## Background

We sell robot arms to integrators of packaging lines. They want a palletizing robot arm that takes filled cartons from a conveyor and stacks them on pallets. It is to be delivered with a carton gripper and an energy chain for the gripper's lines. Users will also fit heavier grippers of their own.

## Goals

- Carry 180 kg, gripper included, at 3.15 m from the base's turning axis.
- Keep the load level wherever the arm moves.
- Swing the arm round and move it at 130°/s, and turn the load at 300°/s.
- Turn the arm on its base by 180° each way, and the tool by 180° each way with its lines connected.
- Grip a carton 345 × 210 × 204 mm of up to 12 kg by two opposite sides, and keep hold if the air fails.
- Know its position after a power cut, and let a fitter free each joint when the drives are off.
- Allow the internal cables to be replaced while the robot stays bolted down.

## Constraints

- Volume: 600 a year.
- Mass: at most 1,900 kg with gripper and carton, for a 2 t fork-lift truck.
- The base, without the user's plugs, stands on 1.3 × 1.0 m of floor.
- Tool face to ISO 9409-1: eleven M12 threads and one 12 mm dowel hole on a 160 mm circle, with a 100 mm centring recess.
- A separate cabinet holds the controller and drives. It supplies 400 V three-phase motor power and 24 V. Air comes at 6 bar.
- Indoor packing halls with cardboard dust and occasional splashes, in continuous shifts.
- The cost of making the arm with its gripper should stay under €20,000, without the cabinet.

# The design

### What 180 kg at 3.15 m asks

The shoulder stands 300 mm in front of the turning axis, and the tool hangs 260 mm in front of the wrist. Arms of 1,280 and 1,350 mm, opened to 160°, span 2,590 mm. That gives 300 + 2,590 + 260 = 3,150 mm.

The payload alone puts 180 × 9.81 × 1.35 = 2,380 N m on the upper arm. With arm and wrist, I estimate 3,400 N m. The lower arm would have to hold about 6,400 N m.

### Where the weight goes

| Choice | Taken | Rejected, and why |
|---|---|---|
| Upper arm drive | At the shoulder, through crank and parallel rod | At the elbow: 90 kg × 9.81 × 1.28 = 1,130 N m more on axis 2, which has 460 in hand |
| Levelling | Two rods and a rocker | A wrist motor and reducer: at least 18 kg, and one more drive to pay for |
| Relief of axis 2 | Spring balancer | A counterweight on a 0.53 m lever: 2,500 / (9.81 × 0.53) = 480 kg, so about 2,070 kg in all |
| Stop of axis 1 | Swinging pin | A fixed pin 50 mm wide at 300 mm radius: at least 9.5° of the turn is lost |

The balancer joins the elbow to a point 300 mm above the shoulder. Three nested springs give 18.5 N/mm. They are compressed by 148 mm with the arm upright and 457 mm at 85° of lean, so they pull with 2.7 to 8.5 kN. At 85° the lever is 297 mm, which relieves axis 2 of 2.5 kN m and leaves about 3,900.

### Four drives

Axes 1 to 3 each have a motor of the same type: 30 N m up to 4,000 rpm. Axis 4 has 8 N m up to 4,100 rpm. Continuous torque is motor × ratio × 0.85.

| Axis | Ratio | Motor speed needed | Torque to hold | Motor gives | Reducer rating |
|---|---|---|---|---|---|
| 1, base | 182 | 3,943 rpm | none, level | 4,640 N m | 4,900 |
| 2, lower arm | 171 | 3,705 rpm | 3,900 | 4,360 | 4,410 |
| 3, upper arm | 171 | 3,705 rpm | 3,400 | 4,360 | 4,410 |
| 4, tool | 81 | 4,050 rpm | none, level | 550 | 600 |

Axes 1 and 4 use their torque to accelerate. The shoulder brakes hold 45 × 171 = 7,700 N m, enough even without the springs. The reducers' own main bearings carry these four joints; at the shoulder, two stub pins between lower arm and crank share the load. Their tilting loads must still be checked against the supplier's ratings.

### Three parallelograms

Crank and upper arm tail are both 530 mm long. At the ends of the elbow's travel, 70° from square, the rod's lever falls to 530 × cos 70° = 181 mm. The rod then pulls with 3,400 / 0.181 = 18.8 kN, or 15 MPa in its 90 × 50 × 5 tube. Beyond this the force climbs quickly, so the controller keeps the arms between 20° and 160° apart.

The levelling rods are 50 × 30 × 3. Payload offset gives 180 × 9.81 × 0.26 = 460 N m at the wrist; with the wrist's weight and off-centre loads I allow 700. The top rod's shortest lever is 120 mm, hence 5.8 kN and 14 MPa. Self-aligning roller bearings in the rod ends accept small errors between the castings.

At the elbow, two separate journals enter opposed taper bearings. No shaft crosses between them, so the harness passes through the 90 mm gap between the lugs.

### Ends of travel

Axis 1's stop pin swings 24° aside, which lets the full turn through and stops it at 182°. Struck at full speed, it bends and takes 12.4 kJ, against an estimated 11.6. Lower arm and crank carry polyurethane pads of 100 × 36 × 70 mm, which strike the frame. At a mean 20 MPa, 40 mm of crush absorbs 20 × 3,600 × 0.04 = 2,880 J, against an estimated 2,800 J at full speed. With 7% and 3% in hand on estimates, neither stop is proven: both energies and the pads' crush curve must be settled before release.

### Lines from floor to gripper

Power, signals and air enter at the base's tail and rise through axis 1. There the cores lie loose and take 180° over 0.4 m, or 450° per metre, against the 470° I reckon they bear; the cable supplier must confirm that. The harness then runs mostly inside both arms to sockets on the wrist.

From there a bought chain carries the valve cable and air hose. All its hinges point at one place on axis 4, so it rolls round the wrist on a sphere. A free hose loop is cheaper but could swing out at 300°/s and catch on cartons.

A battery keeps the position count alive. Four buttons on the connector plate release the brakes, as long as the cabinet supplies 24 V. Axes 2 and 3 can then sink under their weight, so the arm must be propped or slung first.

### Holding 12 kg by friction

A 40 mm air cylinder closes the front jaw with 570 N against a fixed rear jaw. At full reach and swing speed the carton sees 16.2 m/s² outward plus gravity, 18.9 together. That needs a friction coefficient of 12 × 18.9 / (2 × 570) = 0.2, which rubber on card should exceed. Starting and braking ask for more; their acceleration has yet to be worked out, and limited to what the grip bears. Two profile rails carry the jaw's tilting moment. Check valves trap the air if supply fails.

### Making 600 a year

Hollow links suit sand casting: one pattern replaces many welded plates, and only seats, faces and holes are machined. Castings need draft, 1.1° here, and cored walls.

| Pieces | Material | Process |
|---|---|---|
| Base, frame, lower arm, crank, upper arm | ductile iron | sand cast, bored |
| Gear covers | cast iron | sand cast, milled |
| Rocker, wrist housing | aluminium A356 | sand cast, heat-treated, bored |
| Rods and their eyes | steel S355 | sawn tube; flame-cut eyes, bored after welding |
| Balancer tube, ends, piston | steel S355 | turned |
| Journals, round pins, wrist shaft, balancer rod; stop pin | 42CrMo4 | turned, ground; milled |
| Axis 1 pinion | 16MnCr5 | hobbed, case-hardened |
| Balancer springs | spring steel | coiled, peened, preset |
| Tool flange; jaw saddles | steel C45 | turned; milled |
| Bottom and harness covers, connector plate, brackets | steel S235 | laser-cut, some bent |
| Gripper beam, jaws, tool plate | aluminium 6061-T6 | laser-cut plate |
| Cable sleeve, glide plate, spring guides | acetal | turned or laser-cut |
| Jaw pads; plate gasket | NBR; foam | die-cut |

Motors, reducers, bearings, seals, stop pads, chain, cylinder, rails and valve are bought.

### Assembly and service

1. Join reducer 1, frame and base on a turning stand.
2. Interlock lower arm and crank, lower them between the cheeks, then fit reducers, covers and motors from both sides.
3. Put the upper arm into the fork and press in the journals; a jack between the lugs keeps the force off the rollers.
4. Add parallel rod, wrist, rocker and levelling rods.
5. Close the balancer in a press and mount it with the arm upright.
6. Fit gripper and chain, draw in the harness, then close the covers.

With connector plate and gland off, the harness is drawn out upward. Paired gauge holes mark each axis's zero.

### Verdicts

| Target | Verdict |
|---|---|
| 180 kg | Met on static torque, by estimate; axis 2 has 12% in hand; casting fatigue, and bearing and reducer life in continuous shifts, to be calculated, then tested |
| 3.15 m | Met: 3,150 mm |
| Level load | Met by geometry; deflection to be tested |
| 130 and 300°/s | Met on motor speed, with only about 1% in hand on axes 1 and 4; acceleration to be tested |
| Arm and tool ±180° | Arm met, with its stop at 182°; the chain's full roll at the tool, and cable life, to be tested |
| Carton grip, air failure | To be tested on real cartons |
| Position kept, brakes freed | Provided; to be tested |
| Cables replaced in place | Provided, from above; to be tested |
| 1,900 kg | Met by estimate: 1,675 kg |
| 1.3 × 1.0 m | Met: 1,174 × 850 mm over the sockets |
| Tool face | Met: eleven M12 and one 12 mm dowel hole on 160 mm, recess 100 mm |
| Supplies | Met: 400 V motors, 24 V brakes and valve, 6 bar cylinder |
| Dust and splashes | To be tested: joints have lip seals, the connector plate only foam |
| €20,000 | Not costed; levelling rods, one motor type on three axes and sand castings serve it, but parts and labour must be priced at 600 a year before release |

These weak spots remain:

- Axes 2 and 3 cannot use their full ranges independently.
- A full-speed crash can bend a levelling rod or axis 1's stop pin, which must then be changed. Whether a bent rod still carries the load must be calculated, and its tube thickened if it does not.
- The elbow fork flexes enough to tilt its bearings by an estimated 3 to 4 minutes of arc, near their limit. Their life at that tilt must be calculated, and the fork stiffened if it falls short.

design.py (build123d, millimetres) builds the pieces and their assembly, and ends with product, the parts list, where each made piece names the folder of its shop programs. Its other words: bodies: what moves as one, the first standing still; joins: how the copies of a body hold; joints: a tree, each at 0 in the pose drawn; stops: copies that meet at the end of a range; loops: pins that close a linkage; couples: gears, screws, belts and cables; followers: pushed along until they touch; springs: their two ends; order: each copy with the way it comes from, and how far; show: about six seconds of the product at work; stands: false if it is held, hung or bolted down; mounted: what a wall, door or bench holds; pushed: stays until it is moved on; yearly: how many are made in a year; spec: the ratings, loads, sizes and flows of such a product; drives: what moves each axis; tools: tool points with their payload; unit: two parts of one bought reducer or screw; harnesses: wires and cables with their ends, holds and runs, cut to length. Part 1 of 5:

FILE: design.py
"""Four-axis palletizing robot, 180 kg at 3.15 m, with a wrist energy chain and a carton gripper.

Links are drawn in side view: X forward, Y up, Z toward the near side.
"""
import cmath
import math
from collections import defaultdict, namedtuple
from functools import cache

from build123d import *


Eye = namedtuple("Eye", "x y r")  # a circle that an outline wraps round
Drilled = namedtuple("Drilled", "at d depth pitch counterbore countersink reamed", defaults=(0, None, 0, False))
Seat = namedtuple("Seat", "at d depth fit", defaults=(False,))  # a bore below the plane "at"; fit: finished to IT7
Thread = namedtuple("Thread", "male d pitch start end")
Turned = namedtuple("Turned", "profile grooves threads holes", defaults=((), (), ()))  # profile: (d, z, chamfer); groove: (d, d, z, z)
Bearing = namedtuple("Bearing", "bore outside width")
TaperBearing = namedtuple("TaperBearing", "bore outside width cone cup roller rollers angle")
Motor = namedtuple("Motor", "side flat notch length bore spigot circle screw shaft shaft_length sockets key key_top")
Reducer = namedtuple("Reducer", "carrier pilot height case case_from flange flange_from flange_to case_circle case_screw case_screws "
                                "output_circle output_screw output_angles sun planet motor_at")

# ---------------------------------------------------------------- axes and pose
SHOULDER = (300, 815)
LOWER_ARM = 1280
UPPER_ARM = 1350
CRANK = 530
FLANGE = (260, -247)  # from the wrist pivot
REAR_LEVER = (-430, 150)  # lower levelling parallelogram
TOP_LEVER = (315, 305)  # upper levelling parallelogram
BALANCER_LEVER = (0, 300)
AXIS_1, AXIS_2, AXIS_3, AXIS_4 = 90, 2, -2, 45
RANGE_1, RANGE_2, RANGE_3, RANGE_ELBOW = (-180, 180), (-42, 85), (-20, 120), (-70, 70)
RANGE_4 = (-180, 180)  # the full turn that the chain follows; without the chain, 300 degrees each way
OVERRUN = 2  # degrees from the end of a range to its stop

REAR_ROD_Z, TOP_ROD_Z, BALANCER_Z = 385, 150, -265
DRAFT = 1.1
BLEND = 12  # in the castings' loaded corners
PITCH = {3: 0.5, 4: 0.7, 5: 0.8, 6: 1, 8: 1.25, 10: 1.5, 12: 1.75, 16: 2, 20: 2.5}
CLEARANCE = {3: 3.4, 4: 4.5, 5: 5.5, 6: 6.6, 8: 9, 10: 11, 12: 13.5, 16: 17.5}
HEAD = {3: 5.5, 4: 7, 5: 8.5, 6: 10, 8: 13, 10: 16, 12: 18, 16: 24}  # ISO 4762
KEY = {3: 2.5, 4: 3, 5: 4, 6: 5, 8: 6, 10: 8, 12: 10, 16: 14}
PRESS = 0.05
K6, P7 = 0.015, 0.04  # a bearing's journal over its size, and its seat under it
SLIP = 0.04

# ---------------------------------------------------------------- bought drives and bearings
MAIN_MOTOR = Motor(180, 104, 62, 263, 160, 130, 215, 12, 28, 36, (40, 23), 8, 17)  # keys to DIN 6885
WRIST_MOTOR = Motor(130, 60, 43, 185, 110, 95, 145, 8, 19, 22, (23, 17), 6, 12)
SHOULDER_REDUCER = Reducer(280, 180, 92, 326, 32, 372, 55, 78, 352, 12, 16, 236, 16,
                           [a + b for a in (0, 120, 240) for b in (36, 52, 68, 84)], 30, 102, 147)
WRIST_REDUCER = Reducer(124, 60, 46, 160, 14, 216, 4, 21, 196, 8, 12, 80, 10, 9, 18, 44, 90)
PILOT_HEIGHT = 6
SPIGOT_HEIGHT = 8
ROD_BEARING = Bearing(30, 62, 25)  # BS2-2206-2RS
CRANK_BEARING = Bearing(50, 90, 28)  # BS2-2210-2RS
ELBOW_BEARING = TaperBearing(60, 110, 23.75, 22, 19, 11.8, 19, 13)  # 30212
PIVOT_BEARING = TaperBearing(50, 90, 21.75, 20, 17, 9.4, 20, 14)  # 30210
SEAL_WIDTH = 10
CORD, CORD_DEPTH, CORD_WIDTH = 3, 2.4, 4  # the O-rings and their grooves
SHIM = 1  # picked in steps of 0.1 to set the taper bearings; those of the elbow spread its fork by 0.1 to 0.2, for a preload of 4 to 9 kN
BUFFER, BUFFER_BACKING, BUFFER_SCREWS = (90, 36, 20), 4, (-28, 28)  # between the arms
# Axes 2 and 3 overrun with up to 2.8 kJ, rotor and weight included. Their pads, which link and cheek keep from buckling, take that
# in 40 of crush at a mean 20 MPa, and 20 are then left over the screws' heads
SHOULDER_BUFFER = (100, 36, 70)
GAUGE, WRIST_GAUGE = 12, 6  # each axis has two reamed holes, which a gauge enters together only at its zero

FLIP = Rot(180, 0, 0)
UPRIGHT = Rot(-90, 0, 0)  # Z along a link's Y
LOW = (Align.CENTER, Align.CENTER, Align.MIN)


# ---------------------------------------------------------------- sketch and feature helpers
def corners(points, inset=0.0):
    """The corners of an outline that runs anticlockwise, each as (start, middle, end, signed radius). A point is (x, y, fillet) or an Eye."""
    sides, found = [], []
    for a, b in zip(points, [*points[1:], points[0]]):
        ra, rb = (p.r if isinstance(p, Eye) else 0 for p in (a, b))
        span = complex(b[0] - a[0], b[1] - a[1])
        way = span / abs(span) * cmath.exp(1j * math.asin((ra - rb) / abs(span)))
        sides.append((complex(a[0], a[1]) - 1j * way * (ra - inset), way))
    for k, point in enumerate(points):
        (p, before), (q, after) = sides[k - 1], sides[k]
        turn = cmath.phase(after / before)
        if isinstance(point, Eye):
            centre, radius, turn = complex(point.x, point.y), point.r - inset, turn % math.tau
        else:
            sign, given = math.copysign(1, turn), point[2] if len(point) > 2 else 0
            radius = sign * max(given - sign * inset, min(given, 4)) if given else 0
            apex = p + before * ((q - p) / after).imag / (before / after).imag
            centre = apex - before * radius * math.tan(turn / 2) + 1j * before * radius
        spots = [centre - 1j * before * radius * cmath.exp(1j * turn * share) for share in (0, 0.5, 1)]
        found.append((*((s.real, s.imag) for s in spots), radius))
    return found


def outline(points, inset=0.0):
    """The sketch inside such an outline."""
    found, edges = corners(points, inset), []
    for (start, middle, end, radius), following in zip(found, [*found[1:], found[0]]):
        if radius:
            edges.append(Edge.make_three_point_arc(start, middle, end))
        edges.append(Edge.make_line(end, following[0]))
    return Face(Wire(edges))


def oblong(x0, x1, y0, y1, r=0):
    return [(x0, y0, r), (x1, y0, r), (x1, y1, r), (x0, y1, r)]


def prism(points, low, high, axis="Z", inset=0.0):
    """An outline extruded along an axis. Its points are (x, y) for Z, (x, z) for Y and (y, z) for X."""
    plane = {"Z": Plane.XY.offset(low), "Y": Plane.XZ.offset(-high), "X": Plane.YZ.offset(low)}[axis]
    return Solid.extrude(plane * outline(points, inset), plane.z_dir * (high - low))


def drafted(points, low, high, parting=0.0, inset=0.0):
    """An outline lofted along Z, leaning in from the parting."""
    levels = [low, parting, high] if low < parting < high else [low, high]
    slope = math.tan(math.radians(DRAFT))
    return Solid.make_loft([Pos(0, 0, z) * outline(points, inset + slope * abs(z - parting)).outer_wire() for z in levels], ruled=True)


def chamfered(profile):
    """The points (r, z) of a turned profile, with its chamfers."""
    plain, found = [complex(p[0] / 2, p[1]) for p in profile], []
    for k, (point, here) in enumerate(zip(profile, plain)):
        neighbours = (plain[k - 1], plain[(k + 1) % len(plain)])
        found += [here + (n - here) / abs(n - here) * point[2] for n in neighbours] if len(point) > 2 else [here]
    return [(p.real, p.imag) for p in found]


def half_section(profile):
    return Face(Wire.make_polygon([(r, 0, z) for r, z in chamfered(profile)]))


def spun(profile):
    return Solid.revolve(half_section(profile), 360, Axis.Z)


def ring(inside, outside, low, high):
    return spun([(inside, low), (outside, low), (outside, high), (inside, high)])


def cord_groove(d, z):
    """An O-ring's groove round a spigot."""
    return d - 2 * CORD_DEPTH, d, z - CORD_WIDTH / 2, z + CORD_WIDTH / 2


def boss(d, root, top):
    """A cast boss, d across at its top."""
    return spun([(0, root), (d + 0.06 * abs(top - root), root), (d, top), (0, top)])


def around(at, circle, angles, start=0.0):
    """Places on a bolt circle; a number stands for so many, evenly spaced."""
    angles = [start + 360 * k / angles for k in range(angles)] if isinstance(angles, int) else angles
    return [at * Rot(0, 0, a) * Pos(circle / 2, 0, 0) for a in angles]


def facing(origin, z_dir, x_dir):
    return Plane(origin, x_dir=x_dir, z_dir=z_dir).location


def tapped(places, d, depth, pitch=None):
    return [Drilled(at, d, depth, pitch or PITCH[d]) for at in places]


def clear(places, d, depth, sunk=0, countersunk=False):
    return [Drilled(at, CLEARANCE[d], depth, 0, (HEAD[d] + 2, sunk) if sunk else None, 2.24 * d * countersunk) for at in places]


def drill(holes):
    """Cuts drilled, counterbored, countersunk and tapped holes. A tap drill goes three pitches past the thread."""
    tools = []
    for hole in holes:
        core, floor = hole.d - hole.pitch, -hole.depth - 3 * hole.pitch
        mouth = [(hole.d, 0)]
        if hole.counterbore:
            mouth = [(hole.counterbore[0], 0), (hole.counterbore[0], -hole.counterbore[1]), (hole.d, -hole.counterbore[1])]
        if hole.countersink:
            mouth = [(hole.countersink, 0), (hole.d, (hole.d - hole.countersink) / 2)]
        step = [(hole.d, -hole.depth), (core, -hole.depth)] if hole.pitch else []
        tools.append(hole.at * spun([(0, 0), *mouth, *step, (core, floor), (0, floor - 0.3 * core)]))
    if tools:
        add(tools, mode=Mode.SUBTRACT)


def bore(seats):
    """Cuts bores; those that fit get a lead-in."""
    for seat in seats:
        mouth = [(seat.d + 1.6, 0), (seat.d, -0.8)] if seat.fit else [(seat.d, 0)]
        add(seat.at * spun([(0, 0), *mouth, (seat.d, -seat.depth), (0, -seat.depth)]), mode=Mode.SUBTRACT)


def round_rims(part, radius):
    """Rounds the edges between a casting's side faces and its drafted rim."""
    sides = [f for f in part.faces() if abs(f.normal_at().Z) > 0.6]
    edges = [e for f in sides for e in f.edges()]
    fillet([e for e in edges if sum(e.is_same(other) for other in edges) == 1], radius)


def blend(casting, radius):
    """Rounds the corner that the last feature has made with a casting."""
    fillet(casting.edges(Select.NEW), radius)


def rounded(solid, radius):
    """A core's prism with both its rims rounded, so that it leaves fillets."""
    levels = solid.edges().group_by(Axis.Z)
    return solid.fillet(radius, levels[0] + levels[-1])


def machined(outside, cores, seats, holes):
    """A casting: the pattern's shape less its cores, then bored and drilled."""
    with BuildPart() as casting:  # the small fillets round pads and bosses that carry no load are left to the pattern maker
        add(outside)
        for core in cores:
            add(core, mode=Mode.SUBTRACT)
        bore(seats)
        drill(holes)
    return casting.part


def turned(piece):
    with BuildPart() as part:
        revolve(half_section(piece.profile), Axis.Z)
        for groove in piece.grooves:
            add(ring(*groove), mode=Mode.SUBTRACT)
        if piece.holes:
            drill(piece.holes)
    return part.part


def plate(points, thickness, windows=(), holes=()):
    """A flat piece on z = 0. A window is an outline or an Eye."""
    with BuildPart() as part:
        extrude(outline(points), thickness, dir=(0, 0, 1))
        for window in windows:
            cut = Pos(window.x, window.y) * ring(0, 2 * window.r, 0, thickness) if isinstance(window, Eye) else prism(window, 0, thickness)
            add(cut, mode=Mode.SUBTRACT)
        if holes:
            drill(holes)
    return part.part


# ---------------------------------------------------------------- base: Z up, its tail toward +X
BASE_TOP = 217
BASE_WALL = 16
BASE_FOOT, FOOT_RADIUS, FOOT_HEIGHT = 350, 75, 42
SOLE = 8  # the base stands on six pads
BASE_END = 711
TAIL_TOP = 210
BASE_CEILING = 182  # under the reducer
WAIST_PILOT, WAIST_CIRCLE, WAIST_SCREWS = 200, 290, 16
SLEEVE = 104
STOP_RADIUS, STOP_PIVOT, STOP_SWING = 300, 266, 24  # the pin swings aside, and stands solid at 182 degrees
STOP_WIDTH, STOP_THICKNESS, STOP_HEAD, STOP_ABOVE, STOP_BELOW = 50, 40, 26, 62, 160
TROUGH, TROUGH_FLOOR = 680, 98  # the stop pin's way through the tail


def stop_flank(height, side):
    """How far aside the swung pin's leading (1) or trailing (-1) face stands at this height."""
    swing = math.radians(STOP_SWING)
    return (STOP_PIVOT - height) * math.tan(swing) + side * STOP_WIDTH / 2 / math.cos(swing)


def mirrored(half):
    """An outline from its heights, half widths and fillets."""
    return [*((y, -z, r) for y, z, r in half), *half[::-1]]


NOSE_TOP = 149
NOSE_PAST = (STOP_RADIUS + STOP_THICKNESS / 2) * math.sin(math.radians(OVERRUN))
STOP_NOSE = [(y, z, r) for z, y, r in mirrored([(z, stop_flank(z, -1) - NOSE_PAST, r) for z, r in ((TROUGH_FLOOR - BASE_WALL, 0), (NOSE_TOP, 5))])[::-1]]
GAUGE_1_ANGLE = 45  # from the tail
FEET = [(BASE_FOOT * x, BASE_FOOT * y) for x, y in ((1, 1), (-1, 1), (-1, -1), (1, -1))]
GUIDES = [(-BASE_FOOT + 105, y * (BASE_FOOT - 10)) for y in (-1, 1)]
FOOT_HOLE, FOOT_SPOT, FOOT_SPOT_DEPTH = 28, 56, 2  # floor bolts M24
FOOT_PADS = [*((*foot, 126) for foot in FEET), *((*guide, 70) for guide in GUIDES)]
BASE_PLATE = [p for foot, waist in zip(FEET, ((0, 335), (-335, 0), (0, -335), (335, 0))) for p in (Eye(*foot, FOOT_RADIUS), (*waist, 300))]
BASE_TAIL = [(90, -125, 20), (540, -312, 120), (BASE_END - 4, -312, 25), (BASE_END - 4, 312, 25), (540, 312, 120), (90, 125, 20)]
PANEL = facing((BASE_END, 0, 112), (1, 0, 0), (0, 1, 0))
PANEL_OUTLINE = oblong(-260, 260, -88, 88, 12)
PANEL_WINDOW = oblong(-232, 232, -62, 62, 15)
PANEL_SCREWS = [(x, y) for x in (-245, -82, 82, 245) for y in (-75, 75)]
WAIST_SCREW_PLACES = around(Pos(0, 0, BASE_CEILING) * FLIP, WAIST_CIRCLE, WAIST_SCREWS)
SLEEVE_SCREWS = around(Pos(0, 0, BASE_CEILING) * FLIP, 132, 3, 60)
BOTTOM_COVER, BOTTOM_SINK, GLIDE_PLATE, GLIDE_SHEET, BASE_MOUTH = 644, 4, 604, 3, 590
BOTTOM = Pos(0, 0, SOLE + BOTTOM_SINK) * FLIP
BOTTOM_SCREWS = around(Pos(0, 0, 0), 624, 8, 22.5)
GLIDE_SCREWS = around(Pos(0, 0, 0), 80, 2)  # near its middle, so that it can grow
CLIP_BRACKET_SCREWS = [(-45, -100), (-45, -135)]
BASE_BRACKET = facing((364, 117.5, 53), (1, 0, 0), (0, 0, -1))  # it and the earth screw are reached through the panel's window
BASE_EARTH = facing((650, 150, 64), (1, 0, 0), (0, 1, 0))
BOTTOM_SEATS = [Seat(Pos(0, 0, SOLE) * FLIP, BOTTOM_COVER + 2, BOTTOM_SINK), Seat(BOTTOM, GLIDE_PLATE + 3, GLIDE_SHEET + 0.3)]
BASE_SEATS = [Seat(Pos(0, 0, BASE_TOP), WAIST_PILOT, PILOT_HEIGHT + 1, True), Seat(Pos(0, 0, BASE_TOP), SLEEVE + 1, BASE_TOP - BASE_CEILING),
              *(Seat(Pos(*foot, FOOT_HEIGHT), FOOT_SPOT, FOOT_SPOT_DEPTH) for foot in FEET), *(Seat(Pos(*foot) * FLIP, FOOT_HOLE, FOOT_HEIGHT) for foot in FEET),
              *(Seat(Pos(*guide) * FLIP, 45, 20, True) for guide in GUIDES)]  # guide sleeves
BASE_HOLES = [*clear(WAIST_SCREW_PLACES, 16, BASE_TOP - BASE_CEILING), *tapped(SLEEVE_SCREWS, 6, 14), *tapped([BASE_EARTH], 6, 10),
              *tapped([BASE_BRACKET * Pos(*p) for p in CLIP_BRACKET_SCREWS], 6, 12), Drilled(Rot(0, 0, GAUGE_1_ANGLE) * Pos(258, 0, 202) * Rot(0, 90, 0), GAUGE, 14, reamed=True),
              *tapped([PANEL * Pos(*p) for p in PANEL_SCREWS], 6, 12), *tapped([BOTTOM * at for at in BOTTOM_SCREWS], 6, 12)]


@cache
def base_outside():
    with BuildPart() as base:
        add(drafted(BASE_PLATE, SOLE, FOOT_HEIGHT, SOLE))
        add([Pos(x, y) * boss(d, SOLE, 0) for x, y, d in FOOT_PADS])
        add(drafted(BASE_TAIL, SOLE, TAIL_TOP, SOLE))
        add(rounded(boss(TROUGH, BASE_TOP + 20, TROUGH_FLOOR), 6), mode=Mode.SUBTRACT)
        revolve(half_section([(0, SOLE), (630, SOLE), (626, 50), (548, TROUGH_FLOOR - 2), (544, 176), (516, 186), (512, BASE_TOP - 3), (366, BASE_TOP - 3), (360, BASE_TOP), (0, BASE_TOP)]), Axis.Z)
        add(prism(STOP_NOSE, 260, TROUGH / 2 + 6, "X"))
        add(drafted(oblong(BASE_END - 78, BASE_END - 12, -304, 304, 20), TAIL_TOP, TAIL_TOP + 16, TAIL_TOP))  # the rim over the sockets
        extrude(PANEL * outline(oblong(-264, 264, -104, 92)), 14, dir=(-1, 0, 0))
    return base.part


@cache
def base_cores():
    with BuildPart() as core:
        revolve(half_section([(0, -40), (BASE_MOUTH + 2, -40), (BASE_MOUTH - 2, 42), (516, 90), (512, 168), (484, 178), (476, 198), (384, 198), (350, BASE_CEILING), (0, BASE_CEILING)]), Axis.Z)
        fillet(core.edges().filter_by(GeomType.CIRCLE).filter_by_position(Axis.Z, SOLE, BASE_TOP), BLEND)
        add(rounded(drafted(BASE_TAIL, SOLE + BASE_WALL, TAIL_TOP - BASE_WALL, SOLE, BASE_WALL), 3) - boss(TROUGH + 2 * BASE_WALL, BASE_TOP, TROUGH_FLOOR - BASE_WALL))
        add(prism([(-24, 74), (24, 74), (6, 114, 5), (-6, 114, 5)], 276, TROUGH / 2, "X"))  # inside the nose
        add([BASE_BRACKET * prism(oblong(-60, -29, -152, -83, 8), -16, 0), BASE_EARTH * prism(oblong(-14, 14, -50, 14, 8), -BASE_WALL, 0)], mode=Mode.SUBTRACT)
        add(PANEL * prism(PANEL_WINDOW, -40, 10))
    return [core.part]


def make_base():
    return machined(base_outside(), base_cores(), BASE_SEATS + BOTTOM_SEATS, BASE_HOLES)


# ---------------------------------------------------------------- frame: origin on axis 1 at the floor
FRAME_MIDDLE = 20  # from the arm's plane
OUTPUT_FACE, CHEEK_INSIDE, CHEEK_OUTSIDE = 190, 200, 295  # from the frame's middle
CHEEK_RADIUS = 280
FRAME_WALL = 16
FRAME_BOTTOM, GEAR_CEILING, DECK, SILL = 386, 396, 428, 458
SILL_FROM, SILL_TO = 100, 280  # the ramp from the deck
SILL_SIDE = [(0, 320), (520, 320), (520, SILL), (SILL_TO, SILL), (0, DECK - (SILL - DECK) * SILL_FROM / (SILL_TO - SILL_FROM))]  # its cores follow this
SKIRT, SKIRT_KNEE, SKIRT_BOTTOM = 550, 282, 226
GEAR_CASE = 510
WAIST_CASE, WAIST_FLANGE, WAIST_CASE_CIRCLE, WAIST_SHOULDER, WAIST_FLANGE_HEIGHT = 410, 488, 452, 262, 30
WAIST_TUBE, WAIST_SEAL = 120, 150
MODULE, PINION_TEETH, CENTRE_TEETH = 3, 18, 126
MOTOR_1_ANGLE = 132  # round axis 1 from the front
NEAR_LEDGE, FAR_LEDGE, LEDGE_BORE = 180, -140, 356
LEDGE_END = 32  # the wall that a buffer strikes
BUFFER_RADIUS, LUG_SPAN, LUG_HEIGHT = 230, 60, 40  # arm and crank each have a lug with two buffers, which meet the ends of a ledge
FRONT_STOP_2, FRONT_STOP_3 = -36, -42  # the ledges' front ends, round the shoulder
CHEEK_FLAT, LUG_FACE = Pos(*SHOULDER) * Rot(0, 0, -20) * Pos(0, 227), -222
PIN_REACH = 30  # from a pin's boss to the rod's middle
PIN_SHANK, PIN_DEPTH, PIN_BOSS, PIN_FLANGE = 32, 32, 76, 72
PIN_FLANGE_PLACES = around(Pos(0, 0, 0), 54, 6)
NEAR_OUT, NEAR_IN = FRAME_MIDDLE + CHEEK_OUTSIDE, FRAME_MIDDLE + CHEEK_INSIDE
FAR_OUT, FAR_IN = FRAME_MIDDLE - CHEEK_OUTSIDE, FRAME_MIDDLE - CHEEK_INSIDE
SIDES = [Pos(*SHOULDER, FRAME_MIDDLE) * Rot(0, 0, 180) * turn for turn in (FLIP, Rot(0, 0, 0))]  # axis 2, axis 3; Z outward, X rearward
LEVER_PIN = Pos(*SHOULDER) * Pos(*REAR_LEVER, REAR_ROD_Z - PIN_REACH)
BALANCER_PIN = Pos(*SHOULDER) * Pos(*BALANCER_LEVER, BALANCER_Z + PIN_REACH) * FLIP
GAUGE_2, GAUGE_3 = Rot(0, 0, 75) * Pos(264, 0), Rot(0, 0, -50) * Pos(244, 0)  # from the shoulder
LIFTING_THREAD = Pos(*SHOULDER) * Pos(0, CHEEK_RADIUS) * Rot(DRAFT, 0, 0) * Pos(0, 0, 270) * UPRIGHT  # a screw blanks it
SIDE_BOSS = Pos(32, 613, NEAR_OUT + 5)  # for the user's brackets
CORE_PLUG = Pos(288, 528, NEAR_OUT + 7)
WAIST_SEAT = UPRIGHT * Pos(0, 0, WAIST_SHOULDER) * FLIP
MOTOR_1 = UPRIGHT * Rot(0, 0, MOTOR_1_ANGLE) * Pos(MODULE * (PINION_TEETH + CENTRE_TEETH) / 2, 0, DECK) * Rot(0, 0, 90 - MOTOR_1_ANGLE)
DECK_CENTRE = UPRIGHT * Pos(0, 0, DECK)
LID, LID_HEIGHT, LID_CEILING, LID_SPIGOT, GLAND_THREAD, GLAND_HEIGHT = 180, 16, 7, 9, (63, 1.5), 22
LID_SCREWS, TUBE_SEAL_DEPTH = around(Pos(0, 0, 0), 166, 4), LID_SPIGOT + 14
PEDESTAL = 45  # under the far clip, so that the cables bend gently
FRONT_FOOT = (436, FRAME_BOTTOM, 26)
NEAR_CHEEK = [(-8, FRAME_BOTTOM, 26), FRONT_FOOT, Eye(*SHOULDER, CHEEK_RADIUS), Eye(LEVER_PIN.position.X, LEVER_PIN.position.Y, 70), (-8, 760, 80)]
FAR_CHEEK = [(30, FRAME_BOTTOM, 26), FRONT_FOOT, Eye(*SHOULDER, CHEEK_RADIUS)]
BALANCER_LUG = [Eye(*SHOULDER, CHEEK_RADIUS - 8), Eye(BALANCER_PIN.position.X, BALANCER_PIN.position.Y, 54)]
DECK_PLAN = [(60, -262), (60, 300), (-208, 300, 20), (-250, 0), (-244, -262, 20)]
FORK_PAD = oblong(-218, 152, 374, 426, 10)  # takes the fork-lift pockets
FORK_PAD_Z, FORK_PAD_HOLES = 380, (-129, 62)
CASE_SEAT = OUTPUT_FACE + SHOULDER_REDUCER.flange_from
SEAL_SEAT, SEAL_LIP = CHEEK_INSIDE + 2, 6
COVER_SPIGOT, COVER_CIRCLE, COVER_SCREWS = 376, 398, 8
WAIST_PLUGS = [UPRIGHT * Pos(-150, -110, DECK), facing((-SKIRT / 2 - 4, 325, 0), (-1, 0, 0), (0, 1, 0))]
STOP_FACE, STOP_SLOT = 336, STOP_THICKNESS + 2
STOP_AXLE = facing((STOP_FACE, STOP_PIVOT, 0), (1, 0, 0), (0, 1, 0))
STOP_LUG = [(SKIRT_BOTTOM, 52, 0), (285, 42, 60), (352, 62, 0)]  # heights and half widths
FRAME_SEATS = [*(seat for side in SIDES for seat in (Seat(side * Pos(0, 0, CHEEK_OUTSIDE), COVER_SPIGOT, CHEEK_OUTSIDE - CASE_SEAT, True),
                                                     Seat(side * Pos(0, 0, CASE_SEAT), SHOULDER_REDUCER.case, CASE_SEAT - SEAL_SEAT, True),
                                                     Seat(side * Pos(0, 0, SEAL_SEAT), SHOULDER_REDUCER.carrier + 6, SEAL_LIP))),
               Seat(LEVER_PIN, PIN_SHANK, PIN_DEPTH + 2, True), Seat(BALANCER_PIN, PIN_SHANK, PIN_DEPTH + 2, True),
               Seat(WAIST_SEAT, WAIST_CASE, 40, True), Seat(DECK_CENTRE, WAIST_SEAL, TUBE_SEAL_DEPTH, True), Seat(DECK_CENTRE, WAIST_TUBE + 10, DECK - GEAR_CEILING),
               Seat(MOTOR_1, MAIN_MOTOR.spigot, SPIGOT_HEIGHT + 1, True), Seat(MOTOR_1, 68, DECK - GEAR_CEILING)]
FRAME_HOLES = [*(hole for side in SIDES for hole in (
                   *tapped(around(side * Pos(0, 0, CASE_SEAT), SHOULDER_REDUCER.case_circle, SHOULDER_REDUCER.case_screws), 12, 26),
                   *tapped(around(side * Pos(0, 0, CHEEK_OUTSIDE), COVER_CIRCLE, COVER_SCREWS, 22.5), 8, 18))),
               *tapped(around(WAIST_SEAT, WAIST_CASE_CIRCLE, WAIST_SCREWS), 12, 24),
               *tapped(around(MOTOR_1, MAIN_MOTOR.circle, 4, 45), 12, 19), Drilled(STOP_AXLE, 10.2, 16), *tapped([STOP_AXLE * Pos(0, 0, STOP_RADIUS - STOP_SLOT / 2 - STOP_FACE)], 10, 16),
               *tapped([DECK_CENTRE * at for at in LID_SCREWS], 6, 12), *tapped(WAIST_PLUGS, 20, 28, 1.5), *tapped([SIDE_BOSS, LIFTING_THREAD], 16, FRAME_WALL + 5),
               *tapped([at * place for at in (LEVER_PIN, BALANCER_PIN) for place in PIN_FLANGE_PLACES], 6, 14),
               Drilled(UPRIGHT * Rot(0, 0, GAUGE_1_ANGLE - 180) * Pos(269, 0, 240) * Rot(0, 90, 0), GAUGE, 13, reamed=True),
               Drilled(Pos(*SHOULDER, LUG_FACE) * GAUGE_2 * FLIP, GAUGE, FAR_IN - LUG_FACE, reamed=True), Drilled(Pos(*SHOULDER, NEAR_OUT + 5) * GAUGE_3, GAUGE, NEAR_OUT + 5 - NEAR_LEDGE, reamed=True),
               *tapped([Pos(x, 400, FRAME_MIDDLE) * turn * Pos(0, 0, FORK_PAD_Z) for x in FORK_PAD_HOLES for turn in (FLIP, Rot(0, 0, 0))], 20, 35)]


def ledge_outline(front, ends, heel, short):
    """A ledge fills what its lug's travel leaves of the circle; both its ends lie on a radius. Its core stops short of them."""
    rear, back = front + ends[1] - ends[0] + 2 * OVERRUN + LUG_SPAN, math.degrees(short / BUFFER_RADIUS)
    first, last = (complex(*SHOULDER) + cmath.rect(r, math.radians(a)) for r, a in ((400, front - back), (CHEEK_RADIUS + 4, rear + back)))
    return [(heel, 380), (first.real, 380), (first.real, first.imag), SHOULDER, (last.real, last.imag), (14, SHOULDER[1], 150), (heel, 640, 150)]


def ledges(inset=0.0, proud=0.0, short=0.0):
    """The thick lower parts of the cheeks, which stand clear of the crank's and the arm's flange."""
    near = prism(ledge_outline(FRONT_STOP_3, RANGE_3, 90, short), NEAR_LEDGE + inset - proud, NEAR_IN + 20, inset=inset)
    far = prism(ledge_outline(FRONT_STOP_2, RANGE_2, 60, short), FAR_IN - 20, FAR_LEDGE - inset + proud, inset=inset)
    return [ledge - Pos(*SHOULDER) * ring(0, LEDGE_BORE + 2 * inset, -400, 400) for ledge in (near, far)]


def stop_pocket():
    """The room that the stop pin swings in; its flanks back the pin at the lip and at the top."""
    waist, head = (complex(up, width / 2) * cmath.rect(1, math.radians(STOP_SWING)) for up, width in ((0, STOP_WIDTH), (STOP_ABOVE, STOP_HEAD)))
    roof = waist + (head - waist) * (STOP_ABOVE + 4 - waist.real) / (head - waist).real
    half = [*((height, stop_flank(height, 1), 0) for height in (STOP_PIVOT - 96, STOP_PIVOT + 3)), (STOP_PIVOT + roof.real, roof.imag, 0)]
    return prism(mirrored(half), STOP_RADIUS - STOP_SLOT / 2, STOP_RADIUS + STOP_SLOT / 2, "X")


@cache
def frame_outside():
    with BuildPart() as frame:
        add(drafted(NEAR_CHEEK, 0, NEAR_OUT))
        add(drafted(FAR_CHEEK, FAR_OUT, 0))
        fillet(frame.edges().group_by(Axis.Z)[0] + frame.edges().group_by(Axis.Z)[-1], 12)
        add(CHEEK_FLAT * prism([(0, -300), (150, -300), (150, LUG_FACE), (1.6, LUG_FACE, 4)], -300, 300, "X"), mode=Mode.SUBTRACT)  # room for the balancer's rod
        add(drafted(BALANCER_LUG, LUG_FACE, 0))
        add([LEVER_PIN * boss(PIN_BOSS, -45, 0), BALANCER_PIN * boss(PIN_BOSS, -20, 0)])
        blend(frame, 10)
        add([CORE_PLUG * boss(96, -12, 0), SIDE_BOSS * boss(36, -10, 0), Pos(*SHOULDER) * GAUGE_3 * boss(24, NEAR_OUT - 5, NEAR_OUT + 5)])  # core plug and bosses
        blend(frame, 2.5)
        add(drafted(oblong(-300, 100, FRAME_BOTTOM + 1, DECK + 12), -300, 320) & prism(DECK_PLAN, 300, 500, "Y"))
        with BuildPart() as skirt:
            add(UPRIGHT * spun([(0, SKIRT_BOTTOM), (SKIRT - 20, SKIRT_BOTTOM), (SKIRT, SKIRT_KNEE), (SKIRT, DECK + 5), (0, DECK + 5)]))
            add([at * Rot(0, 90, 0) * spun([(0, -2), (16, 1), (0, 1)]) for at in around(UPRIGHT * Pos(0, 0, SKIRT_KNEE - 7), SKIRT - 2.5, 45, 4)], mode=Mode.SUBTRACT)  # dimples
            loft([Plane.YZ.offset(x) * outline(mirrored([(y, z + flare, r) for y, z, r in STOP_LUG])) for x, flare in ((245, 36), (STOP_FACE, 0))], ruled=True)
        add(drafted(FORK_PAD, FRAME_MIDDLE - FORK_PAD_Z, FRAME_MIDDLE + FORK_PAD_Z, inset=-5))
        add(drafted(oblong(-78, 18, 268, 400, 12), 0, FRAME_MIDDLE + FORK_PAD_Z - 2))  # buttress
        add(drafted(oblong(-205, 10, 400, 452, 12), NEAR_IN, NEAR_OUT - 5))
        add([WAIST_PLUGS[1] * ring(0, 40, -15, 0), FRAME_CLIPS["far"] * boss(26, -PEDESTAL, 0)])
    return frame.part


@cache
def frame_cores():
    floor = [(-340, DECK), (SILL_FROM, DECK, 100), (SILL_TO, SILL, 100), (660, SILL), (660, 1240), (-340, 1240)]
    with BuildPart() as gap:  # between the cheeks and over the deck
        add(rounded(prism(floor, FAR_IN, NEAR_IN), BLEND))
        add(ledges(proud=BLEND + 2), mode=Mode.SUBTRACT)
        add([rounded(prism(floor, FAR_LEDGE, NEAR_LEDGE), BLEND), prism(oblong(-320, 28, DECK, 470), -300, FAR_IN + BLEND + 2)])
        add(Pos(*SHOULDER) * ring(300, 470, FAR_LEDGE - 6, FAR_LEDGE) & prism(oblong(0, 400, 0, 800), -200, 0))
        add([Pos(395, 550) * boss(150, FAR_LEDGE - 7, FAR_LEDGE + 4), *(side * ring(0, 344, SEAL_SEAT - SEAL_LIP, SEAL_SEAT) for side in SIDES)], mode=Mode.SUBTRACT)
        add(FRAME_CLIPS["far"] * boss(26, -PEDESTAL, 0), mode=Mode.SUBTRACT)
    with BuildPart() as hollow:  # inside the cheeks and the sill
        add(rounded(prism(NEAR_CHEEK, NEAR_IN + FRAME_WALL, NEAR_OUT - FRAME_WALL, inset=FRAME_WALL + 5), 3.5))
        add(rounded(prism(FAR_CHEEK, FAR_OUT + FRAME_WALL, FAR_IN - FRAME_WALL, inset=FRAME_WALL + 5) & CHEEK_FLAT * prism(oblong(-400, 400, -900, -FRAME_WALL), -300, 0), 3.5))
        inside = prism(FAR_CHEEK, -300, 300, inset=FRAME_WALL + 5)
        sill = prism(SILL_SIDE, -200, 250, inset=FRAME_WALL) - UPRIGHT * ring(0, SKIRT, 300, SILL)
        for room in (*ledges(FRAME_WALL, short=LEDGE_END - FRAME_WALL), sill):
            add(room & inside)
        add(prism(oblong(-60, 60, 490, 660, 20), NEAR_IN + FRAME_WALL, NEAR_OUT - FRAME_WALL))
        add(prism(oblong(-60, 80, 490, 660, 20), FAR_OUT + FRAME_WALL, FAR_IN - FRAME_WALL))
        add([Pos(*SHOULDER) * prism([Eye(0, 0, 212), Eye(GAUGE_3.position.X, GAUGE_3.position.Y, 20)], 0, 320), Pos(*SHOULDER) * ring(0, 424, -300, 0), UPRIGHT * ring(0, SKIRT, 300, DECK)], mode=Mode.SUBTRACT)
    with BuildPart() as skirt:  # the axis 1 gear case
        add(UPRIGHT * spun([(0, 170), (500, 170), (500, WAIST_SHOULDER), (WAIST_CASE - 8, WAIST_SHOULDER), (WAIST_CASE - 8, WAIST_SHOULDER + 40), (0, WAIST_SHOULDER + 40)]))
        add(UPRIGHT * rounded(ring(0, GEAR_CASE, WAIST_SHOULDER + 40, GEAR_CEILING), 6))
        add(prism(SILL_SIDE, FAR_LEDGE, NEAR_LEDGE, inset=DECK - GEAR_CEILING) & UPRIGHT * ring(0, GEAR_CASE, 300, SILL))  # its ceiling rises with the sill
        add([prism(oblong(-52, -8, 285, 378, 10), 170, 372, "Y"), stop_pocket()])
    return [gap.part, hollow.part, skirt.part]


FRAME_CLIPS = {"arm": facing((95, 570, FAR_LEDGE), (0, 0, 1), (-1, 0, 0)), "near": facing((30, 470, NEAR_IN), (0, 0, -1), (0, -1, 0)),
               "far": facing((12, DECK + PEDESTAL, -150), (0, 1, 0), (1, 0, 0))}
FRAME_EARTHS = [facing((-135, DECK, 0), (0, 1, 0), (1, 0, 0)), facing((140, 470, FAR_LEDGE), (0, 0, 1), (0, 1, 0))]
FRAME_HOLES += tapped([*FRAME_CLIPS.values(), *FRAME_EARTHS], 6, 10)


def make_frame():
    return machined(frame_outside(), frame_cores(), FRAME_SEATS, FRAME_HOLES)


# ---------------------------------------------------------------- gear cover: on the cheek's face
COVER_FACE, COVER_PAD, COVER_CEILING, COVER_SKIRT = 46, 42, 10, 12
COVER_RECESS = 262
COVER_PROFILE = [(0, COVER_CEILING), (330, COVER_CEILING), (340, -COVER_SKIRT), (COVER_SPIGOT - SLIP, -COVER_SKIRT), (COVER_SPIGOT - SLIP, 0), (452, 0), (451, 20),
                 (438, 21), (436, COVER_FACE), (COVER_RECESS + 8, COVER_FACE), (COVER_RECESS, COVER_PAD), (0, COVER_PAD)]
COVER_CORD = -6
COVER_GROOVE = cord_groove(COVER_SPIGOT, COVER_CORD)
COVER_PLUGS = around(Pos(0, 0, COVER_FACE), 340, (90, 270))
COVER_SCREW_PLACES = around(Pos(0, 0, COVER_FACE), COVER_CIRCLE, COVER_SCREWS, 22.5)
COVER_SEATS = [Seat(Pos(0, 0, COVER_PAD), MAIN_MOTOR.spigot, COVER_PAD - COVER_CEILING, True), *(Seat(at, 32, 2) for at in COVER_PLUGS)]
COVER_HOLES = [*clear(COVER_SCREW_PLACES, 8, COVER_FACE, 9), *tapped([at * Pos(0, 0, -2) for at in COVER_PLUGS], 20, COVER_FACE + COVER_SKIRT - 2, 1.5),
               *tapped(around(Pos(0, 0, COVER_PAD), MAIN_MOTOR.circle, 4, 45), 12, 19)]


def gear_cover_outside():
    with BuildPart() as cover:
        revolve(half_section(COVER_PROFILE), Axis.Z)
        fillet(cover.edges().filter_by(GeomType.CIRCLE).filter_by_position(Axis.Z, 1, COVER_PAD - 1), 3)
        fillet(cover.edges().group_by(Axis.Z)[-1].sort_by(SortBy.RADIUS)[-1], 10)
    return cover.part


def make_gear_cover():
    return machined(gear_cover_outside(), [ring(*COVER_GROOVE)], COVER_SEATS, COVER_HOLES)


# ---------------------------------------------------------------- lower arm: origin at the shoulder, Y along it
ARM_WALL = 13
ARM_FLANGE = FRAME_MIDDLE - OUTPUT_FACE
FORK_INSIDE, FORK_OUTSIDE, FORK_ROOT = 112, 140, 1135
# Behind their rims both ears swell inward, a buttress takes the balancer's pull from the far one into the trunk, and a bulkhead ties them:
# at full reach the fork opens 0.05 at most, and the bearings tilt by 3 to 4 minutes
EAR_SWELL, BUTTRESS, BULKHEAD = 104, -162, 32
EAR_WEB = [(-88, 760), (58, 760), Eye(0, LOWER_ARM, 58), (-88, 1250, 40)]
BUTTRESS_FRONT = [(780, -124), (1060, BUTTRESS, 300), (1222, BUTTRESS, 30), (1262, -132), (1262, -116), (780, -116)]
FOOT_GAP, FOOT_CEILING = (-112, 36), 130
NEAR_EAR = 78
SEAT_RELIEF = 2
CRANK_INSIDE, CRANK_OUTSIDE = 30, 66  # the faces of the crank's and the tail's ears
STUB_SEAT, HUB, HUB_POCKET, PIN_CIRCLE, PIN_BODY = 40, 130, 98, 74, 58
JOURNAL, JOURNAL_CIRCLE, JOURNAL_SCREWS = 80, 99, 6
ARM_SIDE = [Eye(0, 0, 207), (180, 300, 1500), (156, 600, 2500), (106, 960, 1200), (96, 1120, 600), Eye(0, LOWER_ARM, 71), (-110, 1240, 120),
            (-112, 960, 2000), (-92, 360, 1500), (-92, 196, 30)]
ARM_FRONT = [(-260, -135), (480, -135, 3000), (965, -120, 60), (1080, -FORK_OUTSIDE, 60), (1400, -FORK_OUTSIDE),
             (1400, FORK_OUTSIDE), (1080, FORK_OUTSIDE, 60), (965, 120, 60), (-260, 122)]
ARM_NECK = [(112, 930), (58, FORK_ROOT, 12), (-46, FORK_ROOT, 12), (-118, 930)]  # the trunk narrows between the ears
ARM_EAR = [Eye(0, 0, 88), (204, FOOT_CEILING), (204, 400), (-120, 400), (-96, 200)]
COVER_OUTLINE, COVER_WINDOW = oblong(-68, 68, -88, 88, 12), oblong(-45, 45, -65, 65, 20)
COVER_RIM, COVER_RIM_EDGE = 18, 8  # the lower arm is cored out behind its covers' pads, so that the wall feeds them
COVER_HOLE_PLACES = [(x, y) for x in (-55, 55) for y in (-75, 75)]
COVER_EARTH = Pos(-28, -48, -10) * Rot(0, 0, 90)
ARM_COVERS = [facing((-98, 340, 0), (-1, 0, 0), (0, 0, 1)), facing((-107, 630, 0), (-1, 0, 0), (0, 0, 1))]
FAR_STUB = Pos(0, 0, -CRANK_OUTSIDE - 4 - STUB_SEAT) * FLIP
NEAR_STUB = Pos(0, 0, NEAR_EAR + 4 + STUB_SEAT)
JOURNALS = [Pos(0, LOWER_ARM) * turn * Pos(0, 0, FORK_OUTSIDE) for turn in (Rot(0, 0, 0), FLIP)]
OUTPUTS = [Pos(-SHOULDER[0], -SHOULDER[1]) * side * Pos(0, 0, OUTPUT_FACE) for side in SIDES]


def stop_lug(root, first):
    """The outline of a lug on a link's side, and the seats of its two buffers, whose faces lie on the radii `first` and `first` + LUG_SPAN."""
    flanks = [Rot(0, 0, first + LUG_SPAN / 2 * (1 + side)) * Pos(BUFFER_RADIUS, -side * SHOULDER_BUFFER[2]) * Rot(-side * (90 - DRAFT), 0, 0) for side in (-1, 1)]
    middle, half = Rot(0, 0, first + LUG_SPAN / 2) * Pos(BUFFER_RADIUS + 5, 0), SHOULDER_BUFFER[0] / 2 + 1
    spots = [(flanks[0], -half, 0), (flanks[0], half, 0), (middle, half + 5, 150), (flanks[1], half, 0), (flanks[1], -half, 0)]
    seats = [root * flank * Pos(0, -side * (LUG_HEIGHT - SHOULDER_BUFFER[1] / 2)) for flank, side in zip(flanks, (-1, 1))]
    return [(*tuple((at * Pos(x, 0)).position)[:2], r) for at, x, r in spots], seats


def cast_lug(points, foot):
    """Such a lug, on a foot of this depth."""
    return drafted(points, -foot, LUG_HEIGHT, -foot, -foot * math.tan(math.radians(DRAFT)))


def buffer_holes(seats):
    return tapped([at * Pos(x, 0) for at in seats for x in BUFFER_SCREWS], 6, 10)


def blind_seat(at, bearing, depth):
    """A bearing's seat, whose floor is relieved under the inner ring."""
    return [Seat(at, bearing.outside - P7, depth, True), Seat(at * Pos(0, 0, -depth), bearing.outside - 12, SEAT_RELIEF)]


def output_holes(at):
    return tapped(around(at, SHOULDER_REDUCER.output_circle, SHOULDER_REDUCER.output_angles), 16, 32)


def cover_holes(covers):
    return tapped([at * place for at in covers for place in (*(Pos(*p) for p in COVER_HOLE_PLACES), COVER_EARTH)], 6, 12)


def cover_window(depth):
    """A window's core, which leaves a tab for the earth screw."""
    return prism(COVER_WINDOW, -depth, 10) - COVER_EARTH * prism(oblong(-30, 12, -12, 30, 10), -12, 0)


def cover_relief(depth):
    """The core behind a cover's pad, round its window."""
    return prism(COVER_OUTLINE, -depth, -COVER_RIM, inset=COVER_RIM_EDGE) - prism(COVER_WINDOW, -depth, 0)


ARM_SIDE_FACE = Pos(0, 0, ARM_FRONT[0][1]) * FLIP
ARM_LUG, ARM_BUFFERS = stop_lug(ARM_SIDE_FACE, -(FRONT_STOP_2 + RANGE_2[1] + OVERRUN + LUG_SPAN))
FOLD_BUFFER = facing((-91.5, 335, 88), (-1, 0, 0), (0, 1, 0))  # meets the crank, one degree past the elbow's range
STRETCH_SEAT = facing((-84.5, 779, 0), (-1, 0, 0), (0, 1, 0))  # its two buffers meet the upper arm's tail at the other end
ELBOW_BUFFERS = [FOLD_BUFFER, *(STRETCH_SEAT * Pos(0, side * (CRANK_INSIDE + CRANK_OUTSIDE) / 2) for side in (-1, 1))]
STRETCH_RECESS = oblong(-50, 50, -72, 72, 8)
STUB_BEARING_SEAT = CRANK_BEARING.width + 0.5
ARM_SEATS = [Seat(OUTPUTS[0], SHOULDER_REDUCER.pilot, PILOT_HEIGHT + 2, True), Seat(FAR_STUB, PIN_BODY, STUB_SEAT, True),
             *blind_seat(Pos(0, 0, NEAR_EAR), CRANK_BEARING, STUB_BEARING_SEAT), *(Seat(at, JOURNAL, FORK_OUTSIDE - EAR_SWELL, True) for at in JOURNALS)]
ARM_HOLES = [*output_holes(OUTPUTS[0]), *tapped(around(FAR_STUB, PIN_CIRCLE, 3), 6, 12), *cover_holes(ARM_COVERS), *buffer_holes(ARM_BUFFERS + ELBOW_BUFFERS),
             Drilled(GAUGE_2 * ARM_SIDE_FACE * Pos(0, 0, LUG_HEIGHT), GAUGE, 20, reamed=True),
             *(hole for at in JOURNALS for hole in tapped(around(at, JOURNAL_CIRCLE, JOURNAL_SCREWS), 8, 18))]


def crank_recess(grown=0.0):
    """The cone that the arm's foot leaves free beside the crank's disc."""
    return spun([(0, NEAR_EAR - grown), (450 + grown, NEAR_EAR - grown), (790 + grown, 150 - grown), (0, 150 - grown)])


def ear_web(face, root):
    """A swelling on the fork's ear, whose flanks slope out toward its root."""
    return Solid.make_loft([Pos(0, 0, z) * outline(EAR_WEB, inset).outer_wire() for z, inset in ((face, 6), (root, -4))], ruled=True)


@cache
def lower_arm_outside():
    with BuildPart() as arm:
        add(drafted(ARM_SIDE, -150, 150))
        add(prism(ARM_FRONT, -300, 300, "X"), mode=Mode.INTERSECT)
        round_rims(arm, 6)
        add(crank_recess(), mode=Mode.SUBTRACT)
        add((ear_web(BUTTRESS, -EAR_SWELL) & prism(BUTTRESS_FRONT, -100, 100, "X")) - JOURNALS[1] * boss(136, 30, -1))
        add(spun([(164, -130), (302, -130), (298, ARM_FLANGE), (172, ARM_FLANGE)]))
        blend(arm, 8)
        add(ARM_SIDE_FACE * cast_lug(ARM_LUG, ARM_WALL - 1))
        add([*(at * prism(COVER_OUTLINE, -14, 0) for at in ARM_COVERS), FOLD_BUFFER * prism(oblong(-48, 48, -22, 21, 4), -10, 0)])
    return arm.part


@cache
def lower_arm_cores():
    with BuildPart() as foot:
        add(rounded(prism([(-260, -260), (260, -260), (260, FOOT_CEILING), (0, FOOT_CEILING, 60), (-260, 260)], *FOOT_GAP), BLEND))
        add(prism(oblong(-260, 260, -260, 260), FOOT_GAP[1], 130) - prism(ARM_EAR, 0, 140))
        add(boss(HUB, FOOT_GAP[0] - 1, -CRANK_OUTSIDE - 4), mode=Mode.SUBTRACT)
        blend(foot, BLEND)
    with BuildPart() as fork:
        add(prism([(-160, 930), *ARM_NECK[::-1], (160, 930), (160, 1400), (-160, 1400)], -120, 120))
        add(prism([(900, -96), (1080, -FORK_INSIDE, 200), (1400, -FORK_INSIDE), (1400, FORK_INSIDE), (1080, FORK_INSIDE, 200), (900, 96)], -200, 200, "X"), mode=Mode.INTERSECT)
        fillet([edge for edge in fork.edges() if abs(edge.center().Z) > 90], 10)
        add([ear_web(side * EAR_SWELL, side * (FORK_INSIDE + 2)) for side in (-1, 1)], mode=Mode.SUBTRACT)
    with BuildPart() as room:
        add(prism(ARM_SIDE, -150, 150, inset=ARM_WALL + 1))
        add(prism([(0, -135), (480, -135, 3000), (965, -120, 60), (1200, -120), (1200, 120), (0, 122)], -300, 300, "X", ARM_WALL), mode=Mode.INTERSECT)
        round_rims(room, 3.5)
        add(prism([(-140, 200), (0, FOOT_CEILING, 60), (320, FOOT_CEILING), *ARM_NECK], -150, 150, inset=ARM_WALL), mode=Mode.INTERSECT)
        add(prism(oblong(-150, 150, FORK_ROOT - BULKHEAD, FORK_ROOT), -150, 150), mode=Mode.SUBTRACT)
        add([crank_recess(ARM_WALL + 1), STRETCH_SEAT * prism(STRETCH_RECESS, -ARM_WALL - 3, 40, inset=-ARM_WALL)], mode=Mode.SUBTRACT)
        add([prism(oblong(-22, 34, -34, 34, 20), FORK_ROOT - BULKHEAD, FORK_ROOT, "Y"), prism(oblong(-74, 10, -112, -30, 20), 120, 220, "Y")])  # cable ways
        add([at * core for at in ARM_COVERS for core in (cover_window(40), cover_relief(40))])
    return [foot.part, fork.part, room.part, STRETCH_SEAT * rounded(prism(STRETCH_RECESS, 0, 40), 4), FAR_STUB * spun([(0, 0), (HUB_POCKET, 0), (HUB_POCKET + 6, 80), (0, 80)])]


def make_lower_arm():
    return machined(lower_arm_outside(), lower_arm_cores(), ARM_SEATS, ARM_HOLES)


# ---------------------------------------------------------------- crank: origin at the shoulder, its pin on -X
CRANK_DISC, CRANK_RIM, CRANK_PARTING, CRANK_WEB = 520, 142, 156, 175
CRANK_FLANGE = FRAME_MIDDLE + OUTPUT_FACE

PIN_HEAD, PIN_SINK = 88, 15
CRANK_SIDE = [Eye(0, 0, 70), (-190, -54, 60), Eye(-CRANK, 0, 66), (-260, -192, 200), (-42, -208, 30)]
CRANK_LUG = [(-40, 240), (-48, 322, 10), (-112, 306, 10), (-100, 220)]
CRANK_STOP_LUG, CRANK_BUFFERS = stop_lug(Pos(0, 0, CRANK_WEB), FRONT_STOP_3 + RANGE_3[1] + OVERRUN)
FORK_PIN_AT = Pos(-CRANK, 0, -CRANK_OUTSIDE) * FLIP
FORK_SEATS = [Seat(FORK_PIN_AT, PIN_HEAD + 2, PIN_SINK), Seat(FORK_PIN_AT * Pos(0, 0, -PIN_SINK), PIN_BODY, 2 * CRANK_OUTSIDE - PIN_SINK, True)]
FORK_HOLES = tapped(around(FORK_PIN_AT * Pos(0, 0, -PIN_SINK), PIN_CIRCLE, 3), 6, 12)
CRANK_SEATS = [Seat(OUTPUTS[1], SHOULDER_REDUCER.pilot, PILOT_HEIGHT + 2, True), Seat(NEAR_STUB, PIN_BODY, STUB_SEAT, True),
               *blind_seat(Pos(0, 0, -CRANK_OUTSIDE) * FLIP, CRANK_BEARING, STUB_BEARING_SEAT), *FORK_SEATS]
CRANK_HOLES = [*output_holes(OUTPUTS[1]), *tapped(around(NEAR_STUB, PIN_CIRCLE, 3), 6, 12), *FORK_HOLES, *buffer_holes(CRANK_BUFFERS),
               Drilled(GAUGE_3 * Pos(0, 0, CRANK_WEB), GAUGE, 14, reamed=True)]


def crank_rim():
    return spun([(CRANK_DISC - 36, CRANK_PARTING), (CRANK_DISC - 30, CRANK_RIM, 3), (CRANK_DISC - 1, CRANK_RIM, 3), (CRANK_DISC, CRANK_PARTING)])


@cache
def crank_outside():
    with BuildPart() as crank:
        add(spun([(0, CRANK_PARTING), (CRANK_DISC, CRANK_PARTING), (CRANK_DISC - 1, CRANK_WEB), (0, CRANK_WEB)]))
        revolve(half_section([(166, CRANK_WEB - 1), (294, CRANK_WEB - 1), (288, CRANK_FLANGE), (172, CRANK_FLANGE)]), Axis.Z)
        blend(crank, 8)
        add([crank_rim(), Pos(0, 0, CRANK_WEB) * cast_lug(CRANK_STOP_LUG, CRANK_WEB - CRANK_PARTING), drafted(CRANK_LUG, CRANK_PARTING, CRANK_FLANGE - 6, CRANK_PARTING)])
        add(drafted(CRANK_SIDE, -CRANK_OUTSIDE, CRANK_PARTING, CRANK_PARTING))
    return crank.part


@cache
def crank_cores():
    with BuildPart() as between:  # the crank is a trough, open upward
        add(prism([(-640, -CRANK_INSIDE), (110, -CRANK_INSIDE), (110, CRANK_PARTING), (-200, CRANK_PARTING, 40), (-420, CRANK_INSIDE, 40), (-640, CRANK_INSIDE)], -230, 120, "Y"))
        add(prism([(-450, -270), (-20, -270), (-20, -184, 16), (-255, -168, 180), (-450, -80, 16)], -40, 170), mode=Mode.SUBTRACT)
        fillet([edge for edge in between.edges(Select.NEW) if edge.center().Y > -229], BLEND)
        add(boss(HUB - 6, CRANK_PARTING + 1, NEAR_EAR + 4), mode=Mode.SUBTRACT)
        blend(between, BLEND)
        add(crank_rim(), mode=Mode.SUBTRACT)
    beside = prism([(-640, CRANK_OUTSIDE), (-420, CRANK_OUTSIDE, 40), (-262, CRANK_PARTING), (-640, CRANK_PARTING)], -260, 120, "Y")
    return [between.part, beside, NEAR_STUB * spun([(0, 0), (HUB_POCKET, 0), (HUB_POCKET + 6, 110), (0, 110)])]


def make_crank():
    return machined(crank_outside(), crank_cores(), CRANK_SEATS, CRANK_HOLES)


# ---------------------------------------------------------------- upper arm: origin at the elbow, X along it
UPPER_WALL = 10
LUG_INSIDE, LUG_OUTSIDE, NOSE = 45, 100, 68
ELBOW_SHOULDER, NOSE_SHOULDER = 62, 33  # where the bearings' outer rings stop
HUB_CAP = PIVOT_BEARING.outside  # sealing end cap VK 90 x 10
UPPER_SIDE = [Eye(-CRANK, 0, 68), (-430, 4, 60), (-110, 4, 12), Eye(0, 0, 100), (104, 38, 12), (345, 70, 300), (640, 34, 2000), (920, -8, 2000), Eye(UPPER_ARM, 0, 70),
              (1110, 118, 1500), (930, 160, 2000), (650, 214, 2000), (360, 266, 600), (130, 292, 200), (-510, 92, 60)]
UPPER_WIDTHS = [(-640, CRANK_OUTSIDE, 0), (-340, CRANK_OUTSIDE, 200), (-150, LUG_OUTSIDE, 200), (262, LUG_OUTSIDE, 100), (420, 84, 600), (1240, NOSE, 1000), (1460, NOSE, 0)]
UPPER_PLAN = [*((x, -z, r) for x, z, r in UPPER_WIDTHS), *UPPER_WIDTHS[::-1]]
UPPER_SLOTS = [[Eye(10, 192, 31), Eye(150, 190, 31)], [Eye(415, 166, 30), Eye(585, 136, 30)]]
CABLE_SLOT = [Eye(790, 98, 30), Eye(950, 70, 30)]  # in the far wall
UPPER_COVER = Pos(255, 282) * Rot(0, 0, -6.5) * facing((0, 0, 0), (0, 1, 0), (0, 0, 1))
UPPER_CLIP = Pos(1090, 22, -NOSE - 14) * Rot(0, 0, -10) * facing((0, 0, 0), (0, 0, -1), (0, -1, 0))
BOTH = (Rot(0, 0, 0), FLIP)
# Each lug is bored through, so that a jack between the lugs backs the cone while its journal is pressed in. A flush cap then closes the bore
ANVIL_WAYS = [Seat(turn * Pos(0, 0, ELBOW_SHOULDER - SEAT_RELIEF), HUB_CAP, ELBOW_SHOULDER - SEAT_RELIEF - LUG_INSIDE, True) for turn in BOTH]
UPPER_SEATS = [*(seat for turn in BOTH for seat in blind_seat(turn * Pos(0, 0, LUG_OUTSIDE), ELBOW_BEARING, LUG_OUTSIDE - ELBOW_SHOULDER)), *ANVIL_WAYS,
               *(Seat(Pos(UPPER_ARM, 0) * turn * Pos(0, 0, NOSE), PIVOT_BEARING.outside - P7, NOSE - NOSE_SHOULDER, True) for turn in BOTH), *FORK_SEATS]
UPPER_HOLES = [*FORK_HOLES, *cover_holes([UPPER_COVER]), *tapped([UPPER_CLIP], 6, 12)]


@cache
def upper_arm_outside():
    with BuildPart() as arm:
        add(drafted(UPPER_SIDE, -110, 110))
        add(prism(UPPER_PLAN, -150, 350, "Y"), mode=Mode.INTERSECT)
        round_rims(arm, 6)
        add([UPPER_COVER * prism(COVER_OUTLINE, -12, 0), UPPER_CLIP * boss(26, -16, 0)])
    return arm.part
